**Background**
A firm rents training drones to schools and flying clubs. Its customers build the craft in class, then learn to fly it, so it is crashed, dropped and rebuilt all year. The firm wants a kit for a small four-rotor drone with 5-inch propellers, able to carry a camera for first-person flying.

**Goals**
- Up to 12 N peak thrust from a single rotor, and from all four together at least five times the loaded weight.
- Carry the firm's camera and video unit at the front: 100 g, drawing up to 12 W at battery voltage. A fault in it must not bring the craft down.
- Hover for at least 5 minutes on one pack with that load.
- Survive a level drop of 0.3 m onto a hard floor, loaded, and slide over mat edges 10 mm high.
- Students assemble it with hand tools and a soldering iron. Packs change without tools; broken landing parts change with hand tools.

**Constraints**
- 300 kits a year.
- No more than 500 g ready to fly, without the camera load.
- Fits a case bay of 340 x 340 x 100 mm with propellers and pack on.
- Runs on four-cell 14.8 V lithium polymer packs with XT60 sockets, which the firm already charges.
- Motors bolt on by four M3 on a 16 mm circle, and control boards by four M3 on a 30.5 mm square, to suit common spares.
- Motors stop when the radio signal is lost.
- Flown in dry weather, behind nets.
- A middle-priced product: cost matters, but so does the cost of repairs.
- The maker is a small electronics and model firm. It has printers, light machining and an assembly bench, and it buys in laser cutting, moulding, sheet work, composites, board assembly and catalogue parts.

# The design

**What the numbers ask for**

Loaded, the craft may weigh about 540 g if I reach 440 g without the camera. That is 5.3 N, or 1.3 N a rotor in hover, against a peak of 12 N. A loaded drop from 0.3 m brings 0.54 x 9.81 x 0.32 = 1.7 J, counting the legs' own travel. So flying loads are modest, and landings size the structure.

The case sets the outer limits. The 5-inch propellers sweep 129 mm, so motor axes can stand at most 211 mm apart. The camera sets the lower limit. With a 190 mm motor diagonal the discs still clear each other, but they sweep over the front corners of a camera shelf that reaches 47 mm forward. I take a 250 mm diagonal. The axes are then 177 mm apart, the discs clear each other by 48 mm, and the swept square is 306 mm. Longer arms would only add weight and leverage.

**Where the pack goes**

A pack on top would cover the boards and take the blow when a learner flips the craft. I hang it under the deck. On edge, a 35 mm wide pack would raise the craft from 87 to 105 mm, over the case's limit, so it lies flat: 80 x 35 x 17 mm, 850 mAh.

The height then adds up from the floor: 18.5 mm of free travel, a 2 mm guard floor, 0.8 mm of air, the 17 mm pack, a 1.2 mm pad, a 2.5 mm roof and the 15 mm frame. That puts the deck at 57 mm. The price is that the cage takes only flat packs, up to about 36 x 17.5 mm in section.

**One frame, with the wires inside**

The usual answer is a flat carbon plate. It would be stiffer for its weight, but the motor leads would lie outside, within a broken propeller's reach, and the plug, capacitor and legs would each need a bracket. I want those built in. Moulding could do much of it, but hollow arms with curved wire exits need awkward cores, and 300 a year will not carry such a tool. Powder-printed PA12 needs no tool, and the loose powder leaves by the wire openings.

Each arm is 14 mm wide and 15 mm deep, with a 2 mm wall. Hollowing removes about 92 mm² of section over 74 mm, some 27 g over four arms. At 12 N, the section where the full hollow begins, 36 mm from the centre, sees 12 x 89 = 1,070 N mm. On about 245 mm³ that is 4 MPa, and the motor rises about 1 mm.

Nylon creeps under a screw head, and a motor that works loose is a crash. So each motor screw clamps a headed steel sleeve melted into the seat. The sleeve is as long as the seat is thick, 4.5 mm, so at the drawn sizes the nylon carries no clamping load. A seat that prints thicker would, and has to be trimmed flush. Brass inserts take the stack and landing-gear screws, since students will undo them often.

The weak point is plain: a broken arm costs a whole frame and a rebuild.

**Landing on nylon bows**

Rigid feet under the motors are the simplest legs. The arms would then be the springs: at 14 N/mm each, 0.42 J an arm peaks near 110 N and puts about 40 MPa into the frame, the worst part to replace. I use two bowed struts instead, each screwed on with two M3, and two skids through their ends.

The bows thin from 6.5 mm beside the arms to 3.2 mm at the foot, because the bending falls towards the foot. I estimate that they take about 2.2 J before the cage's floor lands, with a stress near 50 MPa at the end. That is about all that printed PA12 stands, so a drop test must confirm it. Beyond that travel the cage floor meets the ground, and its walls pass the blow round the pack into the struts.

The skids turn up by 63 degrees at the front. On a hard floor the craft stands on the struts' eyes, which reach 1.6 mm below the skids. That spares the skids, but a bare front eye may catch on a mat edge after the skid has climbed it, and the eye's own sole is only 1.35 mm thick, too thin to slope. So each eye has ramps beside the skid, fore and aft. They rise 2 mm over a length of 4 mm, and so begin 0.4 mm above the skid's underside.

**Thrust and current**

I choose bought 2306 outrunners of 2,450 rpm a volt, driving the propellers directly. They give 3.9 mN m an ampere, so 32 A gives 0.125 N m, which I estimate lifts 12 N at about 26,000 rpm. Two shielded 4 x 9 x 4 mm bearings carry each rotor.

Four motors at 32 A would draw 128 A from a pack good for 0.85 x 150 = 127.5 A. The flight controller therefore holds the sum to 100 A for 2 s and 60 A lasting. At 25 A each, thrust scales to about 9 N a rotor, or 36 N in all.

The electronics are two boards on the 30.5 mm square, so a burnt power stage does not cost the processor and sensors. The lower one, 2 mm thick with eight layers, drives the motors; the upper one flies the craft. Silicone grommets carry both, and shallow channels in the deck let air under the power board. It has no heat sink and relies on the current limit, the small pack and the rotors' air; whether these keep it cool enough is to be tested. At 60 A the pack is empty in 0.85 x 3,600 / 60 = 51 s. A bench supply never runs empty, so full load on one is forbidden; the power board also cuts back when it runs hot.

The video unit has its own 1.5 A fuse and its own pair of wires in the nine-way lead between the boards. The flight logic has another fuse, so a short in the camera should leave the craft flying.

**Leads, assembly and repair**

Three leads from each motor dive down a chute, run inside the arm and leave by a curved guide beside the power board. The XT60 plug lies on a ramp of the frame, 42 degrees down to the rear, against a lip and under a cable tie. Short stranded leads join it to the board, so plugging a pack in does not pull on solder. The capacitor has its own cradle and tie.

The maker melts in inserts and sleeves. Students then fit the motors, struts, cage and skids, solder the power board, add the flight controller and drive four stack screws. Propellers go on last, after motor directions and signal loss are checked.

To change a strut, one takes off the pack, pad and cage, drives out the skid pins, slides the skids forward and undoes two screws. The pad covers the screw heads, so it has to be peeled off. A motor costs four screws and three solder joints.

**Against the brief**

The model still lacks the propeller guards, and the ramps for sliding backwards and sideways.

- Single-rotor thrust, 12 N: to be tested; the estimate only just reaches it at 32 A. If it falls short, that limit has to rise towards the motor's 40 A.
- All four, five times loaded weight: 36 / 5.3 = 6.8 by estimate, or 6.3 with 40 g of guards, for the 2 s that the current limit allows; to be tested.
- Camera load, 100 g and 12 W: shelf and separate fuse provided. At 12 V the unit draws 1 A, the full rating of the lead's contacts, so their heating has to be measured. The load moves the balance about 7 mm forward, which the front rotors make up. Fault test to be done.
- Hover, 5 minutes: at an estimated 6 A, 0.8 A more for the video unit and 80% of the pack, 6.0 minutes, or about 5.5 with 40 g of guards; to be tested.
- Drop of 0.3 m: 1.7 J, or 1.8 J with 40 g of guards, against an estimated 2.2 J; to be tested. Left loose, the balance plug would hang to about 5 mm above the floor, so a pocket on the cage, behind the pack, holds it 20 mm up. It closes round the plug's nose, as a jaw open at the sides would let the plug slip out. The pocket is drawn 0.04 mm tight, and printing varies by more than that, so the maker tries each one with a sample plug, files it if tight and lines it with tape if loose. Students have to push the plug in at every change of pack, and the pocket's grip is to be tested.
- Mat edges of 10 mm: forwards, to be tested, with an eye on the front eyes. Backwards and sideways, missed: the skids' tails need upturned ends, which must come off because the tails slide through the eyes, and the eyes' outer sides need ramps that rise past 10 mm and leave the pins within reach.
- Tools: met. The pack needs only its strap, plug and pocket; the landing parts need hex keys, a hammer and a drift.
- Mass, 500 g: 440 g by estimate, or 480 g with guards, to be weighed.
- Case: met without guards, at 306 x 306 x 87 mm; with them up to 336 x 336 mm, to be tried in the bay.
- Bolt patterns: met, with four M3 on a 16 mm circle and four on a 30.5 mm square. But the lugs on the motor seats take only cross-shaped bases, with a round middle up to 13.5 mm across and lobes up to 5.5 mm wide, so they must be matched to the firm's spares.
- Pack supply: for flat packs only. Does the firm have these, or will it buy them?
- Signal loss: to be tested on every craft.
- Dry flying behind nets: accepted as a limit. Boards and windings are open.
- Students' hands: missed. They reach between the bare propellers for the plug, so these need guards before release, within 15 mm a side and 40 g in all; these cost hover time. Still to be worked out are a seat for the guards on the arms that keeps the motor screws' clamping load off the nylon, their clearance from bending blades, and how they stand up to crashes.
- Volume of 300: no tooling needed, but the printing and bench hours for six kits a week have to be worked out. Price and repairs: not costed; crash trials must show how many frames a craft uses up in a year.

design.py (build123d, millimetres) builds the pieces and their assembly, and ends with product, the parts list, where each made piece names the folder of its shop programs. Its other words: bodies: what moves as one, the first standing still; joins: how the copies of a body hold; joints: a tree, each at 0 in the pose drawn; flexible: thin and springy; cables: drawn only; order: each copy with the way it comes from, and how far; show: about six seconds of the product at work; in_place: wound, tied or threaded where it sits; yearly: how many are made in a year; spec: the ratings, loads, sizes and flows of such a product; drives: what moves each axis; tools: tool points with their payload; balances: it walks, flies, swims or balances. Part 1 of 2:

FILE: design.py
"""Educational 5-inch FPV quadcopter. The nose points to -x."""
import math

from build123d import *


UP = (Align.CENTER, Align.CENTER, Align.MIN)
DOWN = (Align.CENTER, Align.CENTER, Align.MAX)

# Frame; its origin is the middle of the deck's top face
DECK = 57  # deck and motor seats above the floor
REACH = 125  # centre to motor axis
ARM_ANGLES = (45, 135, 225, 315)  # rear right, front right, front left, rear left
ARM_TOP_W, ARM_W, KEEL_W = 9.5, 14, 4
ARM_DEPTH, ARM_BELLY = 15, 5.5
ARM_WALL, HOLLOW_FROM, HOLLOW_TO = 2, 25, 110  # the arms are hollow between these radii
GUIDE_W, GUIDE_H, GUIDE_R, FUNNEL_L = 7, 4.4, 1.8, 11  # a funnel and a curved guide lead the wires out of each arm's root
POD_TOP_D, POD_FOOT_D, POD_DEPTH, POD_R = 21, 8, 13, 30  # the hollow cone that blends the seat into the arm
PROW_L, PROW_R = 12, 1.5  # each arm ends in an upright prow
PILOT_H, LUG_TAPER = 1, 15  # three lugs centre and clock the motor's base
MOTOR_PCD = 16  # 16 x 16 motor pattern, four M3
M3_CLEAR, SCALLOP_D, SHAFT_ROOM_D = 3.4, 6.6, 7
SLEEVE_D, SLEEVE_BORE, SLEEVE_HEAD_D, SLEEVE_HEAD_T = 4.4, M3_CLEAR, 6, 0.5  # the motor screws clamp these sleeves, and leave the nylon unloaded
SEAT_RIM, SEAT_T = 1.5, 4.5
SEAT_D = MOTOR_PCD + SLEEVE_D + 2 * SEAT_RIM  # for the rim beside the sleeves
CHUTE_W, CHUTE_FROM, CHUTE_TO, CHUTE_SLOPE = 6, 9, 17, 52  # leads dive into the arm
DECK_W, DECK_T, DECK_REAR = 46, 3, 24
SHELF_ROOT, SHELF_NOSE, SHELF_NOSE_W, SHELF_R = 31, 47, 24, 7
WINDOW_REAR, WINDOW_L, WINDOW_W = 20.5, 14, 20
TIE_SLOT, TIE_SLOT_AT = (4.5, 2), (-38.5, 13.5)
SHELF_HOLE_D, SHELF_HOLES = 1.6, ((-41, 8), (-41, -8), (-44.5, 0))
HUB_L, HUB_W, HUB_STEP = 60, 21, 7.5  # block between the arm roots
VENT_W, VENT_DEPTH = 23.5, 0.8  # a cross of air ways under the speed controller
STACK = 30.5  # flight stack pattern, four M3
INSERT_D, INSERT_L, INSERT_HOLE = 4, 5, 6  # heat-set inserts M3
BOSS_D = 8  # round the struts' inserts; a web half as thick ties each boss to the hub and its arm
STRUT_SCREW_X, STRUT_SCREW_Y, CAGE_SCREW_X = 26, 13, 14
PEG_D, PEG_H, PRINT_PLAY, LEAD_IN = 3, 2, 0.5, 0.4
RAMP_L, RAMP_T, RAMP_LIP = 12, 2.5, 1.5  # seat of the power plug
CRADLE_L, CRADLE_W, CRADLE_T, CRADLE_TURN = 14, 8, 2.5, 40  # seat of the capacitor
BELLY = DECK - ARM_DEPTH

# Landing gear; the struts' and the cage's origin is on the floor under the centre
TRACK = 146
BOW_FLAT, BOW_R = 21, 60
BOW_T = (6.5, 5, 3.2)  # thickness at the keel, halfway and at the eye, for an even stress: the legs take 2.2 J, a drop of 0.5 m, before the cage lands
ROOF_T, ROOF_FLAT = 2.5, 17  # struts and cage are thin over the pack
SADDLE = 10  # the bow's top runs on flat under the arms' keels, which take the landing
STRUT_TOP, STRUT_FOOT = (19.5, 30.5), (38.8, 43)  # x of the inner and outer edge
EYE_W, EYE_H, EYE_R, EYE_LEAD_IN = 8, 8, 1.5, 0.3
EYE_RAMP_L, EYE_RAMP_W, EYE_RAMP_Y = 4, 1.5, 3.95  # ramps on both flanks of each eye, clear of the skid's stop, lift it over a mat's edge
EYE_RAMP_RISE, EYE_RAMP_TOP = 2, 2.8  # from above the skid's underside; the top stays below the pins
SKID_W, SKID_H, SKID_EDGE = 3.6, 4.8, 0.7
SKID_REAR, SKID_BEND, SKID_R, SKID_RISE, SKID_TIP = 78.5, -78, 24, 63, 10.5
SKID_STOP_L, SKID_STOP_W, SKID_STOP_H = 2, 5.8, 2.4  # meets the front eye when the pin holes are in line
PIN_D, PIN_L, PIN_CLEAR = 1.5, 8, 2  # grooved pin ISO 8740: tight in the eye's drilled hole, free in the skid's
DRILL_STOCK = 0.1  # the eyes' pin holes are printed this much small, and drilled to size
SKID_Z = EYE_H / 2
PIN_X = (sum(STRUT_FOOT) + (sum(STRUT_TOP) - sum(STRUT_FOOT)) * SKID_Z / BELLY) / 2
SUNK_D = 6.8  # countersink for ISO 10642 M3
CAGE_IN, CAGE_WALL, CAGE_TOP_L, CAGE_FOOT_L = 39, 2.5, 54, 68
CAGE_LOW, ARCH_TOP, ARCH_R = 18.5, 29, 40
FLOOR_T, FLOOR_W, FLOOR_BAR, STOP_H = 2, 16, 7, 7  # guard under the pack, and the stop at its rear end
POCKET_L, POCKET_T, POCKET_H = 6, 1.2, 4.2  # depth, wall and height of the pocket round the balance plug's nose
ACCESS_D = 7.5  # the cage's screws pass through the floor
CAGE_HOLE_D, CAGE_HOLES = 6, ((11.5, 33), (20, 33), (20, 25))

# Battery
PACK_L, PACK_W, PACK_H, PACK_R, PACK_REAR = 80, 35, 17, 3, 44  # a flat pack: the cage takes none over 36 x 17.5
PAD_L, PAD_W, PAD_T = 62, 34, 1.2  # covers the six screw heads
STRAP_W, STRAP_T, STRAP_GROOVE, STRAP_SLOT = 16, 1.5, 2, 3
PACK_TOP = BELLY - ROOF_T - PAD_T
BALANCE_AT, BALANCE_TILT = (67, -12, 23.4), 180  # in the cage's pocket, with its nose against the stop
BALANCE_L, BALANCE_W, BALANCE_T, BALANCE_PITCH = 21, 15, 6, 2.5  # JST XH, five ways, in its grip

# Motor 2306; its origin is the middle of the mounting face
BELL_D, BELL_FROM, BELL_TO, RING_T = 29.5, 5, 12, 1
MOTOR_H, STUD_D, STUD_L, SHAFT_D = 17, 5, 13.3, 4  # propeller shaft M5 x 0.8, right through the nut's nylon
BASE_T, BASE_D, LOBE_D, TUBE_D, TUBE_H = 3.5, 13, 5, 11, 13
BEARING_D, BEARING_W, BEARING_Z = 9, 4, (1.5, 9)  # two bearings 684
STATOR_D, STATOR_H, STATOR_Z, TEETH, TOOTH_W = 23, 6, 5.5, 12, 1.7
YOKE_R, SHOE_R, COIL_FROM, COIL_TO, COIL_OVER = 6.8, 10.8, 6.9, 10.4, 1.6
POLES, MAGNET_ARC, MAGNET_H, AIR_GAP = 14, 22, 6.5, 0.25
CAP_HUB_Z, SPOKES, SPOKE_W = 13.9, 6, 1.8
WASHER_T, STUD_PLAIN = 0.5, 3  # the stud's plain foot centres the propeller

# Propeller 5.1 x 3.2; its origin is the middle of the hub's lower face
HUB_D, HUB_H = 14, 6.6
POCKET_R, POCKET_W, POCKET_ARC, POCKET_DEPTH = 4.7, 1.6, 75, 4.6  # cored from below
CAMBER, TRAILING_EDGE = 0.035, 0.25  # camber as a share of the chord, trailing edge as a share of the thickness
BLADE = (  # radius, y of leading and trailing edge, their heights, thickness; the root flares into the hub
    (4, 5.3, -5.3, 4.6, 1.6, 5),
    (9, 4.8, -5.1, 5.3, 1.2, 2.6),
    (15, 6, -7, 6.3, 0.9, 1.9),
    (23, 7, -8.4, 6.9, 0.8, 1.6),
    (33, 6.8, -7.6, 6.7, 1.3, 1.35),
    (44, 5.8, -6.4, 5.9, 2.1, 1.1),
    (55, 4.2, -5.4, 4.9, 2.6, 0.85),
    (64.5, 1.8, -4.6, 3.7, 2.5, 0.6),
)
BLADES = 3
PROP_TURN = (265, 229, 262, 255)

# Board stack; a board's origin is the middle of its underside
BOARD, BOARD_R, BOARD_HOLE = 37, 3, 4
ESC_T, FC_T = 2, 1.6
ESC_WING_L, ESC_WING_W, ESC_TAB_X, ESC_TAB_W = 25, 42, 24.5, 20
PHASE_PITCH, PHASE_Y = 4, 18.9
POWER_X, XT60_PITCH, POWER_HOLE = 21.3, 7.2, 3  # the battery leads' strands are 2 across
CAP_HOLES, CAP_HOLE = ((19.9, 8.3), (22.5, 8.3)), 1.1  # minus, plus
GROMMET_D = 6.2
ESC_GROMMET, FC_GROMMET = (1.6, 2.4), (6.2, 1.5)  # height below and above the board, as the screws squeeze them by a tenth
ESC_Z = DECK + ESC_GROMMET[0]
FC_Z = ESC_Z + ESC_T + ESC_GROMMET[1] + FC_GROMMET[0]
STACK_TOP = FC_Z + FC_T + FC_GROMMET[1]
SH_PITCH, SH_DEPTH, SH_H, SH_IN, SH_OUT = 1, 4.3, 2.9, 3, 1.8  # JST SH sockets and plugs
SH_MOUTH, SH_GRIP = BOARD / 2 - 0.3, 0.04
VIDEO_X, RADIO_X = -5.7, 8
STACK_WAYS, STACK_Y, STACK_LEAD_L = 9, 5.2, 30  # the stack lead hangs beside the receiver
XT60_TILT, XT60_RUN = 42, 1.5  # the plug's slope, and its leads' straight run behind it
XT60_L, XT60_W, XT60_T, XT60_IN, XT60_OUT, XT60_WALL = 16, 15.5, 8, 8, 8, 0.9
XT60_PIN, XT60_CUP = 3.5, 4.2
GRIP_AT, GRIP_L, GRIP_W, GRIP_DEPTH = 4, 5, 8, 0.7  # the plug's finger grips
CAP_D, CAP_L, CAP_AT, CAP_TILT = 13, 20, (38.5, 21, 58), 15
CAP_PITCH, CAP_LEAD, CAP_SLEEVE, CAP_TIE_AT = 5, 0.8, 1.5, 4.5
TIE_W, TIE_T, TIE_HEAD = 2.5, 1, (5, 4.7, 3.6)  # cable ties hold the plug and the capacitor to the frame
RX_T, RX_W, RX_H, TAPE_T = 5, 10, 16, 0.5
FLAG_AT, FLAG_TILT, FLAG_L, FLAG_W, FLAG_T, FLAG_BORE = (2.5, -29, 44), 22, 21, 8, 0.4, 4

# Leads
PHASE_D, PHASE_GAP, PHASE_BEND, PHASE_DROP = 1.6, 1.8, 5.2, 9.4  # 20 AWG
POWER_D, SIGNAL_D, BALANCE_D = 3.4, 0.8, 1.3  # 14, 30 and 24 AWG
SOLDER_BED, POWER_BED = 0.15, 0.6
POWER_BEND, SIGNAL_BEND = 3 * POWER_D, 3 * SIGNAL_D


def polar(r, angle, z=0):
    return Vector(r * math.cos(math.radians(angle)), r * math.sin(math.radians(angle)), z)


STACK_XY = [(a * STACK / 2, b * STACK / 2) for a in (1, -1) for b in (1, -1)]
STRUT_XY = [(a * STRUT_SCREW_X, b * STRUT_SCREW_Y) for a in (1, -1) for b in (1, -1)]
CAGE_XY = [(CAGE_SCREW_X, 0), (-CAGE_SCREW_X, 0)]
MOTOR_XY = [tuple(polar(MOTOR_PCD / 2, a))[:2] for a in ARM_ANGLES]
PHASE_X = [(k + 0.5) * PHASE_PITCH for k in range(3)]
TURN_R = PHASE_BEND + PHASE_GAP  # the middle phase lead's turn out of the arm
TURN_AT = (PHASE_GAP / 2 + PHASE_GAP + TURN_R) * math.sqrt(2) + TURN_R  # where it leaves the arm's axis
POWER_START = Vector(POWER_X, 0, ESC_Z + ESC_T + POWER_BED + POWER_D / 2)
XT60_WAY = Vector(1, 0, 0).rotate(Axis.Y, XT60_TILT)
XT60_UP = Vector(0, 0, 1).rotate(Axis.Y, XT60_TILT)
XT60_PLACE = Location(POWER_START + (XT60_UP - Vector(0, 0, 1)) * POWER_BEND + XT60_WAY * XT60_RUN, (0, XT60_TILT, 0))  # +x runs from the plug's back to its mouth
XT60_POLES = [(0, s * XT60_PITCH / 2, 0) for s in (1, -1)]  # minus, plus
CAP_PLACE = Location(CAP_AT, (0, CAP_TILT, 0))  # +x runs from the bung to the can's end


def turned(profile):
    """The sketch of a round piece, from its (radius, height) corners."""
    with BuildSketch(Plane.XZ) as sketch:
        Polygon(*profile, align=None)
    return sketch.sketch


def ring(outer, inner, height):
    with BuildPart() as part:
        with BuildSketch():
            Circle(outer / 2)
            Circle(inner / 2, mode=Mode.SUBTRACT)
        extrude(amount=height)
    return part.part


def sector(inner, outer, angle):
    with BuildSketch() as sketch:
        Polygon((0, 0), polar(2 * outer, -angle / 2), polar(2 * outer, angle / 2), align=None)
        Circle(outer, mode=Mode.INTERSECT)
        Circle(inner, mode=Mode.SUBTRACT)
    return sketch.sketch


# ---------------------------------------------------------------- airframe
def arm_section(at=0, inset=0):
    """Flat top, bellied flanks and a narrow keel."""
    with BuildSketch(Plane.YZ.offset(at)) as section:
        with BuildLine():
            for side in (1, -1):
                ThreePointArc((side * ARM_TOP_W / 2, 0), (side * ARM_W / 2, -ARM_BELLY), (side * KEEL_W / 2, -ARM_DEPTH))
            Line((-ARM_TOP_W / 2, 0), (ARM_TOP_W / 2, 0))
            Line((-KEEL_W / 2, -ARM_DEPTH), (KEEL_W / 2, -ARM_DEPTH))
        make_face()
        if inset:
            offset(amount=-inset)
    return section.sketch


def motor_foot(play=0):
    """The cross-shaped base of a motor, seen from above."""
    with BuildSketch() as foot:
        Circle(BASE_D / 2 + play)
        for angle in ARM_ANGLES[:2]:
            SlotCenterToCenter(SEAT_D if play else MOTOR_PCD, LOBE_D + 2 * play, rotation=angle)
    return foot.sketch


def arm():
    """One arm along +x with its motor pod."""
    with BuildPart() as part:
        extrude(arm_section(), amount=REACH + SEAT_D, dir=(1, 0, 0))
        with BuildSketch() as plan:
            tip = REACH + SEAT_D / 2
            Polygon((0, -ARM_W), (tip - PROW_L, -ARM_W), (tip, 0), (tip - PROW_L, ARM_W), (0, ARM_W), align=None)
            fillet(plan.vertices().sort_by(Axis.X)[-1], PROW_R)
        extrude(amount=-ARM_DEPTH, mode=Mode.INTERSECT)
        with Locations((REACH, 0)):
            Cylinder(SEAT_D / 2, SEAT_T, align=DOWN)
            Hole(SHAFT_ROOM_D / 2, SEAT_T - 1)
        with BuildSketch(Plane.XZ.shift_origin((REACH, 0, 0))):
            with BuildLine():
                blend = RadiusArc((POD_TOP_D / 2, -SEAT_T), (POD_FOOT_D / 2, -POD_DEPTH), -POD_R)
                Polyline(blend @ 1, (0, -POD_DEPTH), (0, -SEAT_T), blend @ 0)
            make_face()
        revolve(axis=Axis((REACH, 0, 0), (0, 0, 1)))
        with BuildSketch(mode=Mode.PRIVATE) as lugs:
            Circle(SEAT_D / 2 - LEAD_IN)
            add(motor_foot(PRINT_PLAY / 2), mode=Mode.SUBTRACT)
        for lug in lugs.faces().sort_by(Axis.X)[1:]:  # none where the leads leave
            extrude(Pos(REACH, 0) * lug, amount=PILOT_H, dir=(0, 0, 1), taper=LUG_TAPER)
        with Locations(*[Location((REACH + x, y, -SEAT_T), (180, 0, 0)) for x, y in MOTOR_XY]):
            Cylinder(SCALLOP_D / 2, ARM_DEPTH, align=UP, mode=Mode.SUBTRACT)
            CounterSinkHole(SLEEVE_D / 2, SLEEVE_D / 2 + 0.3, SEAT_T, 90)
    return part.part


def guide_section(at, grow=0):
    with BuildSketch(Plane.YZ.offset(at)) as section:
        with Locations((0, grow / 4 - PHASE_DROP)):
            RectangleRounded(GUIDE_W + grow, GUIDE_H + 1.5 * grow, GUIDE_R)
    return section.sketch


def wire_way():
    """The room for three phase leads, without a step: down the chute, along the arm, and round the guide into the side crotch."""
    run, mouth = PHASE_DROP / math.tan(math.radians(CHUTE_SLOPE)), HOLLOW_FROM + FUNNEL_L
    with BuildPart() as part:
        loft([guide_section(HOLLOW_FROM), guide_section(mouth, GUIDE_W)])
        extrude(guide_section(mouth, GUIDE_W), amount=HOLLOW_TO - mouth, dir=(1, 0, 0))
        extrude(arm_section(0, ARM_WALL), amount=REACH, dir=(1, 0, 0), mode=Mode.INTERSECT)
        extrude(guide_section(TURN_AT), amount=HOLLOW_FROM - TURN_AT, dir=(1, 0, 0))
        revolve(guide_section(TURN_AT), Axis((TURN_AT, TURN_R, 0), (0, 0, -1)), 180 - ARM_ANGLES[0])
        with BuildSketch(Plane.XZ):
            Polygon((REACH - CHUTE_FROM, 0), (REACH - CHUTE_TO, 0), (REACH - CHUTE_TO - run, -PHASE_DROP), (REACH - CHUTE_FROM - run, -PHASE_DROP), align=None)
        extrude(amount=CHUTE_W / 2, both=True)
    return part.part


def plug_ramp():
    """A lip behind the plug and a key in its lower grip take the plugging force; a cable tie through the tunnel holds it down."""
    place, bed = Pos(0, 0, -DECK) * XT60_PLACE, -XT60_T / 2
    steps = [(-RAMP_LIP, bed + RAMP_LIP), (0, bed + RAMP_LIP), (0, bed), (RAMP_L, bed), (RAMP_L, bed - RAMP_T)]
    edge = [(p.X, p.Z) for p in ((place * Pos(x, 0, z)).position for x, z in steps)]
    with BuildPart() as ramp:
        with BuildSketch(Plane.XZ):
            Polygon((DECK_REAR, -VENT_DEPTH), *edge, (HUB_L / 2, DECK_T - ARM_DEPTH), (DECK_REAR, DECK_T - ARM_DEPTH), align=None)
        extrude(amount=XT60_W / 2, both=True)
        with Locations(place * Pos(GRIP_AT, 0, bed)):
            Box(GRIP_L - 0.3, GRIP_W - PRINT_PLAY, GRIP_DEPTH - 0.1, align=UP)
            with Locations((0, 0, -RAMP_T)):
                Box(TIE_W + 1, XT60_W, TIE_T + 1, align=DOWN, mode=Mode.SUBTRACT)
    return ramp.part


def capacitor_loop():
    """Across the capacitor and its cradle, as the cable tie goes round them."""
    with BuildSketch() as loop:
        SlotCenterPoint(tuple(polar(CRADLE_T / 2, -CRADLE_TURN))[:2], (0, 0), CAP_D)
    return loop.sketch


def capacitor_cradle():
    """A shell under the can, on two webs that reach to the rear right arm; the cable tie passes between the webs."""
    with BuildPart() as cradle:
        with BuildSketch(Plane.YZ):
            add(capacitor_loop())
            Rectangle(CAP_D, CRADLE_W, rotation=-CRADLE_TURN, align=(Align.MIN, Align.CENTER), mode=Mode.INTERSECT)
        extrude(amount=CRADLE_L)
        for start in (0, CAP_TIE_AT + TIE_W / 2 + 0.5):
            with Locations((start, CAP_D / 4, -CAP_D / 2)):
                Box(CRADLE_T, CAP_AT[0] - CAP_AT[1] - CAP_D / 4 + start, CRADLE_W / 2, align=(Align.MIN,) * 3)
        Cylinder(CAP_D / 2, CAP_L, rotation=(0, 90, 0), align=UP, mode=Mode.SUBTRACT)
    return Pos(0, 0, -DECK) * CAP_PLACE * cradle.part


def make_frame():
    arms, one_way, ramp, cradle = [Rot(0, 0, angle) * arm() for angle in ARM_ANGLES], wire_way(), plug_ramp(), capacitor_cradle()
    other_way = one_way.mirror(Plane.XZ)
    with BuildPart() as frame:
        add(arms)
        # deck and front shelf
        with BuildSketch() as deck:
            half = [(DECK_REAR, DECK_W / 2), (-SHELF_ROOT, DECK_W / 2), (-SHELF_NOSE, SHELF_NOSE_W / 2)]
            Polygon(*half, *[(x, -y) for x, y in reversed(half)], align=None)
            fillet(deck.vertices().group_by(Axis.X)[0], SHELF_R)
        extrude(amount=-DECK_T)
        # hub block, stepped at both ends, with a webbed boss for each strut screw; the front two rise to the shelf
        Box(2 * DECK_REAR, HUB_W, ARM_DEPTH, align=DOWN)
        with BuildSketch(Plane.XY.offset(-HUB_STEP)):
            RectangleRounded(HUB_L, HUB_W, 2)
        extrude(amount=HUB_STEP - ARM_DEPTH)
        for x, y in STRUT_XY:
            height = ARM_DEPTH - (HUB_STEP if x > 0 else DECK_T)
            with Locations((x, y, -ARM_DEPTH)):
                Cylinder(BOSS_D / 2, height, align=UP)
                Box(STRUT_SCREW_X - STRUT_SCREW_Y, BOSS_D / 2, height, align=(*(Align.MAX if v > 0 else Align.MIN for v in (x, y)), Align.MIN))
        add([ramp, cradle])
        # wire ways, and the strap's groove right across the belly
        for angle, way in zip(ARM_ANGLES, (one_way, other_way) * 2):
            add(way, rotation=(0, 0, angle), mode=Mode.SUBTRACT)
        with Locations((0, 0, -ARM_DEPTH)):
            Box(STRAP_W + 1, DECK_W, STRAP_GROOVE, align=UP, mode=Mode.SUBTRACT)
        with Locations(*STACK_XY):
            CounterSinkHole(INSERT_D / 2, INSERT_D / 2 + LEAD_IN, INSERT_HOLE, 90)
        with BuildSketch():
            Rectangle(VENT_W, DECK_W)
            with Locations((DECK_REAR, 0)):
                Rectangle(DECK_REAR + BOARD / 2, VENT_W, align=(Align.MAX, Align.CENTER))
        extrude(amount=-VENT_DEPTH, mode=Mode.SUBTRACT)
        # shelf: window for the receiver and the stack lead, tie slots and camera holes
        with BuildSketch():
            with Locations((-WINDOW_REAR - WINDOW_L / 2, 0)):
                RectangleRounded(WINDOW_L, WINDOW_W, 1)
            with Locations(TIE_SLOT_AT, (TIE_SLOT_AT[0], -TIE_SLOT_AT[1])):
                SlotOverall(*TIE_SLOT)
            with Locations(*SHELF_HOLES):
                Circle(SHELF_HOLE_D / 2)
        extrude(amount=-HUB_STEP, mode=Mode.SUBTRACT)
        # underside: inserts and pilot holes for the landing gear
        with Locations(*[Location((x, y, -ARM_DEPTH), (180, 0, 0)) for x, y in STRUT_XY + CAGE_XY]):
            CounterSinkHole(INSERT_D / 2, INSERT_D / 2 + LEAD_IN, INSERT_HOLE, 90)
        with Locations(*[Location((s * STRUT_SCREW_X, 0, -ARM_DEPTH), (180, 0, 0)) for s in (1, -1)]):
            CounterSinkHole((PEG_D + PRINT_PLAY) / 2, (PEG_D + PRINT_PLAY) / 2 + LEAD_IN, PEG_H + PRINT_PLAY, 90)
    return frame.part


def make_landing_strut():
    centre, keel = Vector(BOW_FLAT, BELLY - BOW_R), BOW_FLAT + SADDLE
    first = 90 - 2 * math.degrees(math.atan(SADDLE / BOW_R))  # where the saddle runs into the bow
    last = math.degrees(math.asin((EYE_H - EYE_R - centre.Y) / BOW_R))  # where the bow runs into the eye
    halfway = (math.degrees(math.acos(SADDLE / BOW_R)) + last) / 2
    back = [centre + polar(BOW_R, angle) for angle in (first, halfway, last)]
    belly = [Vector(keel, BELLY - BOW_T[0]), centre + polar(BOW_R - BOW_T[1], halfway), Vector(back[2].X - BOW_T[2] / math.cos(math.radians(last)), back[2].Y)]
    with BuildPart() as strut:
        # the bow with an eye at each end, seen from ahead
        with BuildSketch(Plane.YZ):
            with BuildLine():
                Polyline(back[0], (keel, BELLY), (0, BELLY), (0, BELLY - ROOF_T), (ROOF_FLAT, BELLY - ROOF_T), belly[0])
                ThreePointArc(*back)
                ThreePointArc(*belly)
                Line(back[2], belly[2])
            make_face()
            with Locations((TRACK / 2, SKID_Z)):
                RectangleRounded(EYE_W, EYE_H, EYE_R)
                RectangleRounded(SKID_W + PRINT_PLAY, SKID_H + PRINT_PLAY, SKID_EDGE, mode=Mode.SUBTRACT)
            mirror(about=Plane.YZ)
        extrude(amount=STRUT_FOOT[1])
        # raked and tapered, seen from the side
        with BuildSketch(Plane.XZ):
            Polygon((STRUT_FOOT[0], 0), (STRUT_FOOT[1], 0), (STRUT_TOP[1], BELLY), (STRUT_TOP[0], BELLY), align=None)
        extrude(amount=TRACK, both=True, mode=Mode.INTERSECT)
        chamfer([edge for face in strut.faces() for eye in face.inner_wires() for edge in eye.edges()], EYE_LEAD_IN)
        # ramps beside the skid, fore and aft of each eye
        inner, outer = STRUT_FOOT[0] - EYE_RAMP_L, STRUT_FOOT[1] + EYE_RAMP_L
        for y in [a * TRACK / 2 + b * EYE_RAMP_Y for a in (1, -1) for b in (1, -1)]:
            with BuildSketch(Plane.XZ.offset(y)):
                Polygon((STRUT_FOOT[0], 0), (STRUT_FOOT[1], 0), (outer, EYE_RAMP_RISE), (outer, EYE_RAMP_TOP), (inner, EYE_RAMP_TOP), (inner, EYE_RAMP_RISE), align=None)
            extrude(amount=EYE_RAMP_W / 2, both=True)
        with Locations((STRUT_SCREW_X, 0, BELLY)):
            Cylinder(PEG_D / 2, PEG_H, align=UP)
        chamfer(strut.edges().group_by(Axis.Z)[-1], LEAD_IN)
        with Locations(*[Location((x, y, BELLY - ROOF_T), (180, 0, 0)) for x, y in STRUT_XY if x > 0]):
            CounterSinkHole(M3_CLEAR / 2, SUNK_D / 2, ROOF_T, 90)
        with Locations(*[Location((PIN_X, s * (TRACK + EYE_W) / 2, SKID_Z), (-90 * s, 0, 0)) for s in (1, -1)]):
            CounterSinkHole((PIN_D - DRILL_STOCK) / 2, PIN_D / 2 + 0.3, EYE_W + 1, 90)
    return strut.part


def make_skid():
    eye_face = lambda z: -STRUT_FOOT[1] + (STRUT_FOOT[1] - STRUT_TOP[1]) * (SKID_Z + z) / BELLY
    with BuildPart() as skid:
        with BuildSketch(Plane.XZ):
            with BuildLine() as spine:
                runner = Line((SKID_REAR, 0), (SKID_BEND, 0))
                bend = JernArc(runner @ 1, runner % 1, SKID_R, -SKID_RISE)
                PolarLine(bend @ 1, SKID_TIP, direction=bend % 1)
            SlotArc(spine.wire(), SKID_H)
        extrude(amount=SKID_W / 2, both=True)
        fillet([e for f in skid.faces().filter_by(Axis.Y) for e in f.edges()], SKID_EDGE)
        with BuildSketch(Plane.XZ):
            low, high = -SKID_STOP_H / 2, SKID_STOP_H / 2
            Polygon((eye_face(low), low), (eye_face(high), high), (eye_face(high) - SKID_STOP_L, high), (eye_face(low) - SKID_STOP_L, low), align=None)
        extrude(amount=SKID_STOP_W / 2, both=True)
        with Locations(*[Location((a * PIN_X, s * SKID_W / 2, 0), (-90 * s, 0, 0)) for a in (1, -1) for s in (1, -1)]):
            CounterSinkHole(PIN_CLEAR / 2, PIN_CLEAR / 2 + 0.2, SKID_W, 90)
    return skid.part


def make_battery_cage():
    """The pack slides in from the front, up to the stop. On a hard landing the floor meets the ground, and the walls pass the blow round the pack."""
    roof_half, outside = STRUT_TOP[0] - PRINT_PLAY, CAGE_IN + 2 * CAGE_WALL
    bow_slope = (BOW_T[0] - ROOF_T) / (BOW_FLAT + SADDLE - ROOF_FLAT)
    shoulder = BELLY - ROOF_T - bow_slope * (outside / 2 - ROOF_FLAT) - PRINT_PLAY / 2  # close under the struts, which back the walls
    with BuildPart() as cage:
        # side walls: arched, pierced, and notched for the struts
        with BuildSketch(Plane.XZ) as side:
            half = [(CAGE_FOOT_L / 2, CAGE_LOW), (CAGE_FOOT_L / 2, CAGE_LOW + FLOOR_T), (CAGE_TOP_L / 2, shoulder), (roof_half, shoulder), (roof_half, BELLY)]
            Polygon(*half, *[(-x, z) for x, z in reversed(half)], align=None)
            fillet(side.vertices().filter_by(lambda v: abs(v.Y - shoulder) < 0.01), 1.5)
            with Locations((0, ARCH_TOP - ARCH_R)):
                Circle(ARCH_R, mode=Mode.SUBTRACT)
            with Locations(*[(s * x, z) for x, z in CAGE_HOLES for s in (1, -1)]):
                Circle(CAGE_HOLE_D / 2, mode=Mode.SUBTRACT)
        extrude(amount=outside / 2, both=True)
        with Locations((0, 0, BELLY - ROOF_T)):
            Box(2 * CAGE_FOOT_L, CAGE_IN, BELLY, align=DOWN, mode=Mode.SUBTRACT)
        # floor: a bar between the walls' feet at each end, and a plate under the pack that leaves the strap free
        with BuildSketch(Plane.XY.offset(CAGE_LOW)) as floor:
            with GridLocations(CAGE_FOOT_L - FLOOR_BAR, 0, 2, 1):
                Rectangle(FLOOR_BAR, outside)
            with Locations((PACK_REAR + FLOOR_T, 0)):
                Rectangle(PACK_REAR + FLOOR_T + CAGE_FOOT_L / 2, FLOOR_W, align=(Align.MAX, Align.CENTER))
            Rectangle(STRAP_W + 2, outside, mode=Mode.SUBTRACT)
            fillet(floor.vertices().filter_by(lambda v: abs(v.Y) < FLOOR_W and v.X < PACK_REAR), 3)
            with Locations(*CAGE_XY):
                Circle(ACCESS_D / 2, mode=Mode.SUBTRACT)
        extrude(amount=FLOOR_T)
        chamfer(cage.edges().filter_by(Axis.Y).group_by(Axis.X)[0].sort_by(lambda e: e.length * e.center().Z)[-1], 2 * LEAD_IN)
        with Locations((PACK_REAR, 0, CAGE_LOW)):
            Box(FLOOR_T, FLOOR_W, STOP_H, align=(Align.MIN, Align.CENTER, Align.MIN))
        # pocket behind the stop, on a tongue of the floor: it grips the balance plug's nose all round, with grooves for the ribs
        mouth, to_rear = PACK_REAR + FLOOR_T + POCKET_L, (Align.MAX, Align.CENTER, Align.MIN)
        with Locations((mouth, BALANCE_AT[1], CAGE_LOW)):
            Box(mouth - CAGE_FOOT_L / 2 + 1, BALANCE_W, FLOOR_T, align=to_rear)
            Box(POCKET_L + FLOOR_T, BALANCE_W + 2 * POCKET_T, STOP_H + POCKET_T, align=to_rear)
        with Locations((mouth, BALANCE_AT[1], BALANCE_AT[2])):
            Box(POCKET_L, BALANCE_W - SH_GRIP, POCKET_H - SH_GRIP, align=(Align.MAX, Align.CENTER, Align.CENTER), mode=Mode.SUBTRACT)
            with GridLocations(0, 4 * BALANCE_PITCH, 1, 2):
                Box(POCKET_L, 0.9 + PRINT_PLAY, POCKET_H / 2 + 0.9, align=(Align.MAX, Align.CENTER, Align.MAX), mode=Mode.SUBTRACT)
        # the strap lies on the roof and drops through two slots
        with Locations((0, 0, BELLY)):
            with GridLocations(0, CAGE_IN - STRAP_SLOT, 1, 2):
                Box(STRAP_W + 1, STRAP_SLOT, ROOF_T, align=DOWN, mode=Mode.SUBTRACT)
        with Locations(*[Location((x, y, BELLY - ROOF_T), (180, 0, 0)) for x, y in CAGE_XY]):
            CounterSinkHole(M3_CLEAR / 2, SUNK_D / 2, ROOF_T, 90)
    return cage.part


# ---------------------------------------------------------------- bought propellers
def blade_section(row, hand):
    """A cambered aerofoil with a round nose and a thin trailing edge."""
    r, lead_y, trail_y, lead_z, trail_z, thick = row
    nose, chord = Vector(r, hand * lead_y, lead_z), Vector(0, hand * (trail_y - lead_y), trail_z - lead_z)
    up = Vector(0, hand * chord.Z, -hand * chord.Y).normalized()

    def point(share, side):
        half = 1.17 * math.sqrt(share) * (1 - share) + TRAILING_EDGE * share / 2
        return nose + chord * share + up * (4 * share * (1 - share) * CAMBER * chord.length + side * half * thick)

    steps = [k / 6 for k in range(7)]
    back, face = (Edge.make_spline([point(step ** 2, side) for step in steps], parameters=steps) for side in (1, -1))
    return Face(Wire([back, Edge.make_line(back @ 1, face @ 1), face]))


def propeller(hand):
    """hand 1 lifts when it turns anticlockwise, seen from above."""
    with BuildPart() as blade:
        loft([blade_section(row, hand) for row in BLADE])
    with BuildPart() as prop:
        Cylinder(HUB_D / 2, HUB_H, align=UP)
        with PolarLocations(0, BLADES):
            add(blade.part)
        with Locations(Location((0, 0, 0), (180, 0, 0))):
            CounterSinkHole(STUD_D / 2, STUD_D / 2 + 0.3, HUB_H, 90)
        with BuildSketch():
            with PolarLocations(0, BLADES, 180 / BLADES):
                SlotArc(Edge.make_circle(POCKET_R, start_angle=-POCKET_ARC / 2, end_angle=POCKET_ARC / 2), POCKET_W)
        extrude(amount=POCKET_DEPTH, mode=Mode.SUBTRACT)
    return prop.part


def make_propeller_ccw():
    return propeller(1)


def make_propeller_cw():
    return propeller(-1)


# ---------------------------------------------------------------- boards
def board_outline():
    with BuildSketch() as outline:
        RectangleRounded(BOARD, BOARD, BOARD_R)
        with Locations(*STACK_XY):
            Circle(BOARD_HOLE / 2, mode=Mode.SUBTRACT)
    return outline.sketch


def make_flight_controller():
    with BuildPart() as board:
        extrude(board_outline(), amount=FC_T)
    return board.part


def make_speed_controller():
    with BuildPart() as board:
        with BuildSketch() as outline:
            add(board_outline())
            Rectangle(ESC_WING_L, ESC_WING_W)  # motor pads
            Rectangle(ESC_TAB_X, ESC_TAB_W, align=(Align.MIN, Align.CENTER))  # battery tab
            fillet(outline.vertices().filter_by(lambda v: abs(abs(v.X) - ESC_WING_L / 2) < 0.01 or abs(abs(v.Y) - ESC_TAB_W / 2) < 0.01), 0.8)
            with Locations((POWER_X, 0)):
                with GridLocations(0, XT60_PITCH, 1, 2):
                    Circle(POWER_HOLE / 2, mode=Mode.SUBTRACT)
            with Locations(*CAP_HOLES):
                Circle(CAP_HOLE / 2, mode=Mode.SUBTRACT)
        extrude(amount=ESC_T)
    return board.part


# ---------------------------------------------------------------- bought motor
def make_motor_base():
    with BuildPart() as base:
        with BuildSketch():
            add(motor_foot())
            with Locations(*MOTOR_XY):
                Circle(1.5, mode=Mode.SUBTRACT)
        extrude(amount=BASE_T)
        Cylinder(TUBE_D / 2 + 0.5, STATOR_Z, align=UP)
        Cylinder(TUBE_D / 2, TUBE_H, align=UP)
        Hole(BEARING_D / 2 - 0.5)
        Cylinder(BEARING_D / 2, BEARING_Z[0] + BEARING_W, align=UP, mode=Mode.SUBTRACT)
        with Locations((0, 0, BEARING_Z[1])):
            Cylinder(BEARING_D / 2, BEARING_W, align=UP, mode=Mode.SUBTRACT)
    return base.part


def make_stator_core():
    with BuildPart() as core:
        with BuildSketch():
            Circle(YOKE_R)
            with PolarLocations(0, TEETH):
                Rectangle(SHOE_R + 0.2, TOOTH_W, align=(Align.MIN, Align.CENTER))
                add(sector(SHOE_R, STATOR_D / 2, 0.8 * 360 / TEETH))
            Circle(TUBE_D / 2, mode=Mode.SUBTRACT)
        extrude(amount=STATOR_H)
    return core.part


def make_stator_winding():
    with BuildPart() as coil:
        for r, over in ((COIL_FROM, COIL_OVER - 0.5), (COIL_TO, COIL_OVER)):
            with BuildSketch(Plane.YZ.offset(r)):
                with Locations((0, STATOR_H / 2)):
                    RectangleRounded(0.9 * 2 * r * math.tan(math.pi / TEETH), STATOR_H + 2 * over, over - 0.1)
        loft()
        Box(STATOR_D, TOOTH_W, STATOR_H, align=UP, mode=Mode.SUBTRACT)
    with BuildPart() as winding:
        with PolarLocations(0, TEETH):
            add(coil.part)
        with BuildSketch(Plane.XY.offset(-0.2)):  # the wires that link the coils
            Circle(COIL_FROM + 0.4)
            Circle(COIL_FROM - 0.6, mode=Mode.SUBTRACT)
        extrude(amount=-0.6)
    return winding.part


def make_bearing_outer_ring():
    with BuildPart() as outer:  # with its balls and shields
        revolve(turned([(2.9, 0.3), (3.9, 0.3), (3.9, 0), (BEARING_D / 2, 0), (BEARING_D / 2, BEARING_W), (3.9, BEARING_W), (3.9, BEARING_W - 0.3), (2.9, BEARING_W - 0.3)]), Axis.Z)
    return outer.part


def make_bearing_inner_ring():
    return ring(5.7, SHAFT_D, BEARING_W)


def make_flux_ring():
    return ring(BELL_D, BELL_D - 2 * RING_T, BELL_TO - BELL_FROM)


def make_magnet():
    with BuildPart() as magnet:
        extrude(sector(STATOR_D / 2 + AIR_GAP, BELL_D / 2 - RING_T, MAGNET_ARC), amount=MAGNET_H)
    return magnet.part


def make_bell_cap():
    rim, hub = BELL_D / 2, SHAFT_D / 2
    with BuildPart() as cap:
        revolve(turned([(hub, CAP_HUB_Z), (4.5, CAP_HUB_Z), (5, 15.2), (10.8, 13.8), (12.3, 13), (12.8, BELL_TO), (rim, BELL_TO), (rim, BELL_TO + 0.5),
                        (rim - 1.5, BELL_TO + 2.1), (6.3, MOTOR_H - 0.7), (5.8, MOTOR_H), (hub, MOTOR_H)]), Axis.Z)
        with BuildSketch(Plane.XY.offset(BELL_TO)) as windows:
            Circle(rim - 2)
            Circle(6.6, mode=Mode.SUBTRACT)
            with PolarLocations(0, SPOKES):
                Rectangle(rim, SPOKE_W, align=(Align.MIN, Align.CENTER), mode=Mode.SUBTRACT)
            fillet(windows.vertices(), 1)
        extrude(amount=MOTOR_H, mode=Mode.SUBTRACT)
        with Locations((0, 0, MOTOR_H)):  # serrations that drive the propeller
            with PolarLocations(5, 2 * SPOKES):
                Box(3, 0.6, 0.3, align=DOWN, mode=Mode.SUBTRACT)
    return cap.part


def make_motor_shaft():
    top = MOTOR_H + STUD_L
    with BuildPart() as shaft:
        revolve(turned([(1.25, BEARING_Z[0]), (SHAFT_D / 2, BEARING_Z[0]), (SHAFT_D / 2, MOTOR_H), (STUD_D / 2, MOTOR_H), (STUD_D / 2, top - 0.5), (STUD_D / 2 - 0.5, top), (1.25, top)]), Axis.Z)
    return shaft.part


def make_shaft_washer():
    return ring(5.7, 2.6, WASHER_T)


def make_shaft_o_ring():
    cord = CAP_HUB_Z - TUBE_H
    with BuildPart() as o_ring:
        Torus(SHAFT_D / 2 + cord / 2, cord / 2, align=UP)
    return o_ring.part


# ---------------------------------------------------------------- bought fasteners
def screw(d, length, head, key, socket):
    """head: the (radius, height) corners of the head, from the shank outward."""
    with BuildPart() as part:
        revolve(turned([(0, -length), (d / 2 - 0.3, -length), (d / 2, 0.3 - length), *head, (0, head[-1][1])]), Axis.Z)
        with BuildSketch(Plane.XY.offset(head[-1][1])):
            RegularPolygon(key / 2, 6, major_radius=False)
        extrude(amount=-socket, mode=Mode.SUBTRACT)
    return part.part


CAP_HEAD = [(1.5, 0), (2.75, 0), (2.75, 2.7), (2.5, 3)]  # ISO 4762 M3


def make_stack_screw():
    return screw(3, 20, CAP_HEAD, 2.5, 1.6)


def make_motor_screw():
    return screw(3, 8, CAP_HEAD, 2.5, 1.6)


def make_gear_screw():
    return screw(3, 8, [(1.5, -1.86), (3.36, 0)], 2, 1.3)  # ISO 10642 M3


def make_shaft_screw():
    return screw(2.5, 5, [(1.25, 0), (2.35, 0), (2.35, 0.4), (1.3, 1.4)], 1.5, 1)


def make_propeller_nut():
    with BuildPart() as nut:  # ISO 7040 M5
        with BuildSketch():
            RegularPolygon(4, 6, major_radius=False)
        extrude(amount=6.2)
        revolve(turned([(2.5, 0), (4, 0), (4.7, 0.5), (4.7, 4.2), (3.75, 4.7), (3.75, 5.6), (3.2, 6.2), (2.5, 6.2)]), Axis.Z, mode=Mode.INTERSECT)
    return nut.part


def make_insert():
    with BuildPart() as insert:
        Cylinder(INSERT_D / 2, INSERT_L, align=DOWN)
        Hole(1.5)
    return insert.part


def make_motor_sleeve():
    """The origin is under the head."""
    bore, shank, head = SLEEVE_BORE / 2, SLEEVE_D / 2, SLEEVE_HEAD_D / 2
    with BuildPart() as sleeve:
        revolve(turned([(bore, -SEAT_T), (shank, -SEAT_T), (shank, 0), (head, 0), (head, SLEEVE_HEAD_T), (bore, SLEEVE_HEAD_T)]), Axis.Z)
    return sleeve.part


def make_skid_pin():
    with BuildPart() as pin:
        Cylinder(PIN_D / 2, PIN_L, align=DOWN)
        chamfer(pin.edges().filter_by(GeomType.CIRCLE), 0.2)
    return pin.part


def cable_tie(loop, head_at):
    """Drawn tight round loop, across +x; head_at: the head's place on the loop, with +y pointing outward."""
    with BuildPart() as tie:
        with BuildSketch(Plane.YZ):
            offset(loop, amount=TIE_T)
            add(loop, mode=Mode.SUBTRACT)
        extrude(amount=TIE_W / 2, both=True)
        with BuildSketch(Plane.YZ):
            with Locations(head_at):
                RectangleRounded(TIE_HEAD[0], TIE_HEAD[2], 0.6, align=(Align.CENTER, Align.MIN))
        extrude(amount=TIE_HEAD[1] / 2, both=True)
    return tie.part


def make_plug_tie():
    with BuildSketch() as loop:
        with Locations((0, -RAMP_T / 2)):
            Rectangle(XT60_W, XT60_T + RAMP_T)
        chamfer(loop.vertices().group_by(Axis.Y)[-1].sort_by(Axis.X)[-1], 2.2)
    return cable_tie(loop.sketch, Location((XT60_W / 2, -0.7), -90))


def make_capacitor_tie():
    return cable_tie(capacitor_loop(), Location(polar(CAP_D / 2, 90 - CRADLE_TURN) + polar(CRADLE_T, -CRADLE_TURN), -CRADLE_TURN))


def grommet(below, board, above):
    r, waist, top = GROMMET_D / 2, BOARD_HOLE / 2, below + board + above
    with BuildPart() as part:
        revolve(turned([(1.5, 0), (r - 0.3, 0), (r, 0.3), (r, below), (waist, below), (waist, below + board), (r, below + board), (r, top - 0.3), (r - 0.3, top), (1.5, top)]), Axis.Z)
    return part.part


def make_lower_grommet():
    return grommet(ESC_GROMMET[0], ESC_T, ESC_GROMMET[1])


def make_upper_grommet():
    return grommet(FC_GROMMET[0], FC_T, FC_GROMMET[1])


# ---------------------------------------------------------------- bought electrics
def sh_socket(ways):
    """JST SH side-entry socket: it stands on z = 0, and its mouth at x = 0 faces +x."""
    with BuildPart() as socket:
        Box(SH_DEPTH, ways * SH_PITCH + 2, SH_H, align=(Align.MAX, Align.CENTER, Align.MIN))
        with Locations((0, 0, SH_H / 2)):
            Box(SH_IN, ways * SH_PITCH + 0.6, SH_H - 1, align=(Align.MAX, Align.CENTER, Align.CENTER), mode=Mode.SUBTRACT)
    return socket.part


def sh_plug(ways):
    with BuildPart() as plug:
        with Locations((0, 0, SH_H / 2)):
            Box(SH_IN, ways * SH_PITCH + 0.6 + SH_GRIP, SH_H - 1 + SH_GRIP, align=(Align.MAX, Align.CENTER, Align.CENTER))
            chamfer(plug.edges().group_by(Axis.X)[0], 0.3)
            Box(SH_OUT, ways * SH_PITCH + 2, SH_H - 0.3, align=(Align.MIN, Align.CENTER, Align.CENTER))
    return plug.part


def make_stack_socket():
    return sh_socket(STACK_WAYS)


def make_stack_plug():
    return sh_plug(STACK_WAYS)


def make_video_socket():
    return sh_socket(6)


def make_radio_socket():
    return sh_socket(4)


def make_radio_plug():
    return sh_plug(4)


def xt60_section(inset=0):
    """Across the plug; as on every XT60, the two corners beside the minus pole are cut off as the key."""
    with BuildSketch(Plane.YZ) as section:
        Rectangle(XT60_W - 2 * inset, XT60_T - 2 * inset)
        chamfer(section.vertices().group_by(Axis.X)[-1], 2.4 - 0.6 * inset)
        fillet(section.vertices(), 0.5)
    return section.sketch


def make_power_plug():
    with BuildPart() as plug:
        extrude(xt60_section(), amount=XT60_L)
        extrude(Pos(XT60_L - XT60_IN) * xt60_section(XT60_WALL), amount=XT60_IN, mode=Mode.SUBTRACT)
        with Locations(*XT60_POLES):
            Cylinder(XT60_CUP / 2, XT60_L, rotation=(0, 90, 0), align=UP, mode=Mode.SUBTRACT)
        with Locations((GRIP_AT, 0, XT60_T / 2), (GRIP_AT, 0, -XT60_T / 2)):
            Box(GRIP_L, GRIP_W, 2 * GRIP_DEPTH, mode=Mode.SUBTRACT)
    return plug.part


def make_power_contact():
    """A pin of the XT60 plug along +z, from its solder cup, which the housing covers."""
    cup, pin, foot, tip = XT60_CUP / 2, XT60_PIN / 2, XT60_L - XT60_IN, XT60_L - 1.5
    with BuildPart() as contact:
        revolve(turned([(0, 0), (cup, 0), (cup, foot), (pin, foot), (pin, tip - 0.5), (pin - 0.5, tip), (0, tip)]), Axis.Z)
    return contact.part


def make_battery_socket():
    """XT60 socket; the origin is at the plug's mouth."""
    with BuildPart() as socket:
        extrude(xt60_section(), amount=XT60_OUT)
        extrude(xt60_section(XT60_WALL + 0.05), amount=0.2 - XT60_IN)
        with Locations(*XT60_POLES):
            Cylinder(XT60_PIN / 2, XT60_IN, rotation=(0, 90, 0), align=DOWN, mode=Mode.SUBTRACT)
            Cylinder(2.4, XT60_OUT + 3, rotation=(0, 90, 0), align=UP)  # sleeved solder cups
    return socket.part


def make_capacitor():
    """The origin is the middle of the bung; the sleeved leads run side by side to the board, and down into it."""
    can = Plane(Location((0, 0, 0), (0, 90 + CAP_TILT, 0)))
    r = CAP_D / 2
    with BuildPart() as capacitor:
        revolve(can * turned([(0, 0.4), (r - 1.5, 0.4), (r - 1.2, 0), (r - 0.5, 0), (r, 0.5), (r, 1.6), (r - 0.6, 2.4), (r, 3.2), (r, CAP_L - 0.7), (r - 0.7, CAP_L), (0, CAP_L)]), Axis((0, 0, 0), can.z_dir))
        for s, (x, y) in zip((1, -1), CAP_HOLES):
            start, hole = Vector(0, s * CAP_PITCH / 2, 0), Vector(x, y, ESC_Z + ESC_T) - Vector(CAP_AT)
            with BuildLine() as lead:
                FilletPolyline(start + can.z_dir, start - can.z_dir * (3 + s), hole + Vector(0, 0, 3.5), hole, radius=2)
            with BuildSketch(Plane(lead.wire() @ 0, z_dir=lead.wire() % 0)):
                Circle(CAP_SLEEVE / 2)
            sweep(path=lead.wire())
            with Locations(hole):
                Cylinder(CAP_LEAD / 2, ESC_T + 0.5, align=DOWN)
    return capacitor.part


def make_receiver():
    with BuildPart() as receiver:  # in white shrink sleeve, with its ceramic aerial inside
        Box(RX_T, RX_W, RX_H, align=UP)
        fillet(receiver.edges().filter_by(Axis.Z) + receiver.edges().group_by(Axis.Z)[-1], 1)
    return receiver.part


def make_receiver_tape():
    with BuildPart() as tape:
        Box(RX_T - 1, TAPE_T, HUB_STEP - 0.5, align=UP)
    return tape.part


def make_flag_label():
    with BuildPart() as flag:
        with BuildSketch():
            Circle(FLAG_BORE / 2 + FLAG_T)
            Rectangle(FLAG_L, FLAG_T, align=(Align.MAX, Align.CENTER))
            Circle(FLAG_BORE / 2, mode=Mode.SUBTRACT)
        extrude(amount=FLAG_W / 2, both=True)
    return flag.part


def make_battery():
    with BuildPart() as pack:
        Box(PACK_L, PACK_W, PACK_H, align=DOWN)
        fillet(pack.edges(), PACK_R)
    return pack.part


def make_balance_plug():
    with BuildPart() as plug:  # +x runs from the wires to the contacts
        with BuildSketch(Plane.XZ):
            half = [(0, BALANCE_T / 2 - 1), (BALANCE_L - 9, BALANCE_T / 2), (BALANCE_L - 7, BALANCE_T / 2), (BALANCE_L - 7, 2.1), (BALANCE_L, 2.1)]
            Polygon(*half, *[(x, -z) for x, z in reversed(half)], align=None)
        extrude(amount=BALANCE_W / 2, both=True)
        with Locations((BALANCE_L, 0, 0)):
            with GridLocations(0, BALANCE_PITCH, 1, 5):
                Box(8, 1.2, 1.2, mode=Mode.SUBTRACT)
            with Locations((-3.5, 0, 2.1)):  # keying ribs
                with GridLocations(0, 4 * BALANCE_PITCH, 1, 2):
                    Box(7, 0.9, 0.8, align=UP)
    return plug.part


def make_battery_pad():
    with BuildPart() as pad:
        with BuildSketch():
            RectangleRounded(PAD_L, PAD_W, 3)
        extrude(amount=PAD_T)
    return pad.part


def make_battery_strap():
    """The origin is under the middle of the pack."""
    height = BELLY - PACK_TOP + PACK_H
    with BuildPart() as strap:
        for grow, mode in ((STRAP_T, Mode.ADD), (0, Mode.SUBTRACT)):
            with BuildSketch(Plane.YZ) as loop:
                with Locations((0, height / 2)):
                    Rectangle(PACK_W + 2 * grow, height + 2 * grow)
                fillet(loop.vertices().group_by(Axis.Y)[0], PACK_R + grow)
                fillet(loop.vertices().group_by(Axis.Y)[-1], 0.5 + grow)
            extrude(amount=STRAP_W / 2, both=True, mode=mode)
    return strap.part

# ---------------------------------------------------------------- places
SEATS = [Location(polar(REACH, a, DECK), (0, 0, a)) for a in ARM_ANGLES]
ROTORS = [Location(polar(REACH, a, DECK), (0, 0, turn)) for a, turn in zip(ARM_ANGLES, PROP_TURN)]
FLIP = Rot(180, 0, 0)
ESC_SOCKET = Location((-SH_MOUTH, STACK_Y, ESC_Z + ESC_T), (0, 0, 180))
FC_SOCKET = Location((-SH_MOUTH, STACK_Y, FC_Z), (0, 0, 180)) * FLIP
VIDEO_SOCKET = Location((VIDEO_X, -SH_MOUTH, FC_Z), (0, 0, -90)) * FLIP
RADIO_SOCKET = Location((RADIO_X, -SH_MOUTH, FC_Z), (0, 0, -90)) * FLIP
RX_AT = Vector(-STRUT_SCREW_X, TAPE_T + (RX_W - WINDOW_W) / 2, DECK - HUB_STEP)
FLAG_PLACE = Location(FLAG_AT, (0, -FLAG_TILT, 0))
BALANCE_PLACE = Location(BALANCE_AT, (0, BALANCE_TILT, 0))

if __name__ == "__main__":
    strut, skid, skid_pin, insert, gear_screw = make_landing_strut(), make_skid(), make_skid_pin(), make_insert(), make_gear_screw()
    base, core, winding, outer_ring, inner_ring = make_motor_base(), make_stator_core(), make_stator_winding(), make_bearing_outer_ring(), make_bearing_inner_ring()
    cap, flux_ring, magnet, shaft = make_bell_cap(), make_flux_ring(), make_magnet(), make_motor_shaft()
    o_ring, washer, shaft_screw, motor_screw, sleeve = make_shaft_o_ring(), make_shaft_washer(), make_shaft_screw(), make_motor_screw(), make_motor_sleeve()
    prop_cw, prop_ccw, nut = make_propeller_cw(), make_propeller_ccw(), make_propeller_nut()
    lower_grommet, upper_grommet, stack_screw = make_lower_grommet(), make_upper_grommet(), make_stack_screw()
    stack_socket, stack_plug, contact = make_stack_socket(), make_stack_plug(), make_power_contact()
    assembly = Compound(children=[
        Pos(0, 0, DECK) * make_frame(),  # Frame-1
        *[Pos(x, y, DECK) * insert for x, y in STACK_XY],  # Insert
        *[Pos(x, y, BELLY) * FLIP * insert for x, y in STRUT_XY + CAGE_XY],  # Insert
        *[Rot(0, 0, a) * strut for a in (0, 180)],  # Landing strut
        Location() * make_battery_cage(),  # Battery cage-1
        *[Pos(x, y, BELLY - ROOF_T) * FLIP * gear_screw for x, y in STRUT_XY + CAGE_XY],  # Gear screw
        *[Pos(0, s * TRACK / 2, SKID_Z) * skid for s in (1, -1)],  # Skid
        *[Pos(a * PIN_X, s * (TRACK + EYE_W) / 2, SKID_Z) * Rot(-90 * s, 0, 0) * skid_pin for a in (1, -1) for s in (1, -1)],  # Skid pin
        *[seat * base for seat in SEATS],  # Motor base
        *[seat * Pos(0, 0, STATOR_Z) * core for seat in SEATS],  # Stator core
        *[seat * Pos(0, 0, STATOR_Z) * winding for seat in SEATS],  # Stator winding
        *[seat * Pos(0, 0, z) * outer_ring for seat in SEATS for z in BEARING_Z],  # Bearing outer ring
        *[seat * Pos(x, y, -SEAT_T) * FLIP * sleeve for seat in SEATS for x, y in MOTOR_XY],  # Motor sleeve
        *[seat * Pos(x, y, -SEAT_T - SLEEVE_HEAD_T) * FLIP * motor_screw for seat in SEATS for x, y in MOTOR_XY],  # Motor screw
        *[rotor * Pos(0, 0, z) * inner_ring for rotor in ROTORS for z in BEARING_Z],  # Bearing inner ring
        *[rotor * cap for rotor in ROTORS],  # Motor bell
        *[rotor * Pos(0, 0, BELL_FROM) * flux_ring for rotor in ROTORS],  # Flux ring
        *[rotor * Pos(0, 0, BELL_TO - MAGNET_H) * Rot(0, 0, 360 * k / POLES) * magnet for rotor in ROTORS for k in range(POLES)],  # Magnet
        *[rotor * shaft for rotor in ROTORS],  # Motor shaft
        *[rotor * Pos(0, 0, TUBE_H) * o_ring for rotor in ROTORS],  # Shaft O-ring
        *[rotor * Pos(0, 0, BEARING_Z[0] - WASHER_T) * washer for rotor in ROTORS],  # Shaft washer
        *[rotor * Pos(0, 0, BEARING_Z[0] - WASHER_T) * FLIP * shaft_screw for rotor in ROTORS],  # Shaft screw
        *[rotor * Pos(0, 0, MOTOR_H) * prop_cw for rotor in ROTORS[0::2]],  # Propeller CW
        *[rotor * Pos(0, 0, MOTOR_H) * prop_ccw for rotor in ROTORS[1::2]],  # Propeller CCW
        *[rotor * Pos(0, 0, MOTOR_H + HUB_H) * nut for rotor in ROTORS],  # Propeller nut
        Pos(0, 0, ESC_Z) * make_speed_controller(),  # Speed controller-1
        Pos(0, 0, FC_Z) * make_flight_controller(),  # Flight controller-1
        *[Pos(x, y, DECK) * lower_grommet for x, y in STACK_XY],  # Lower grommet
        *[Pos(x, y, FC_Z - FC_GROMMET[0]) * upper_grommet for x, y in STACK_XY],  # Upper grommet
        *[Pos(x, y, STACK_TOP) * stack_screw for x, y in STACK_XY],  # Stack screw
        *[place * stack_socket for place in (ESC_SOCKET, FC_SOCKET)],  # Stack socket
        *[place * stack_plug for place in (ESC_SOCKET, FC_SOCKET)],  # Stack plug
        VIDEO_SOCKET * make_video_socket(),  # Video socket-1
        RADIO_SOCKET * make_radio_socket(),  # Radio socket-1
        RADIO_SOCKET * make_radio_plug(),  # Radio plug-1
        XT60_PLACE * make_power_plug(),  # Power plug-1
        *[XT60_PLACE * Location(pole, (0, 90, 0)) * contact for pole in XT60_POLES],  # Power contact
        XT60_PLACE * Pos(GRIP_AT) * make_plug_tie(),  # Plug tie-1
        Pos(CAP_AT) * make_capacitor(),  # Capacitor-1
        CAP_PLACE * Pos(CAP_TIE_AT) * make_capacitor_tie(),  # Capacitor tie-1
        Pos(RX_AT) * make_receiver(),  # Receiver-1
        Pos(RX_AT + Vector(0, -(RX_W + TAPE_T) / 2, 0.25)) * make_receiver_tape(),  # Receiver tape-1
        FLAG_PLACE * make_flag_label(),  # Flag label-1
        Pos(0, 0, PACK_TOP) * make_battery_pad(),  # Battery pad-1
        Pos(PACK_REAR - PACK_L / 2, 0, PACK_TOP) * make_battery(),  # Battery-1
        Pos(0, 0, PACK_TOP - PACK_H) * make_battery_strap(),  # Battery strap-1
        XT60_PLACE * Pos(XT60_L) * make_battery_socket(),  # Battery socket-1
        BALANCE_PLACE * make_balance_plug(),  # Balance plug-1
    ])


# ---------------------------------------------------------------- wiring
def lead(d, finish, way):
    """way: (point, direction) pairs, all on the airframe."""
    return {"d": d, "finish": finish, "through": [["airframe", [round(v, 2) for v in p], [round(v, 3) for v in Vector(t).normalized()]] for p, t in way]}


def along(edges, step=4):
    """Points and directions along a run of edges."""
    way = [(edges[0] @ 0, edges[0] % 0)]
    for edge in edges:
        count = 1 if edge.geom_type == GeomType.LINE else math.ceil(edge.length / step)
        way += [(edge @ (k / count), edge % (k / count)) for k in range(1, count + 1)]
    return way


def phase_lead(arm_angle, k):
    """From pad k over the deck's edge, through the guide and the arm, up to the winding."""
    out, z, aside = polar(1, 45), DECK - PHASE_DROP, (k - 1) * PHASE_GAP
    radius = PHASE_BEND + (2 - k) * PHASE_GAP
    centre = polar(TURN_AT, 45, z) + polar(TURN_R, 135)
    pad, mouth = Vector(PHASE_X[k], PHASE_Y, ESC_Z + ESC_T + SOLDER_BED + PHASE_D / 2), centre - Vector(radius, 0, 0)
    over = Edge.make_tangent_arc((pad.X, centre.Y, pad.Z), (0, 1, 0), mouth)
    turn = Edge.make_tangent_arc(mouth, (0, -1, 0), centre + polar(radius, -45))
    coil = polar(REACH - COIL_TO + 0.5, 45, DECK + STATOR_Z - COIL_OVER) + polar(aside, 135)
    slope = math.radians(CHUTE_SLOPE)
    rise = out * math.cos(slope) + Vector(0, 0, math.sin(slope))
    corner, back = coil - rise * ((coil.Z - z) / math.sin(slope)), (PHASE_BEND + 1) * math.tan(slope / 2)
    climb = Edge.make_tangent_arc(corner - out * back, out, corner + rise * back)
    way = along([Edge.make_line(pad, over @ 0), over, turn, Edge.make_line(turn @ 1, climb @ 0), climb, Edge.make_line(climb @ 1, coil)])
    sx, sy = (math.copysign(1, v) for v in tuple(polar(1, arm_angle))[:2])
    return lead(PHASE_D, "black rubber", [tuple(Vector(sx * v.X, sy * v.Y, v.Z) for v in pair) for pair in way])
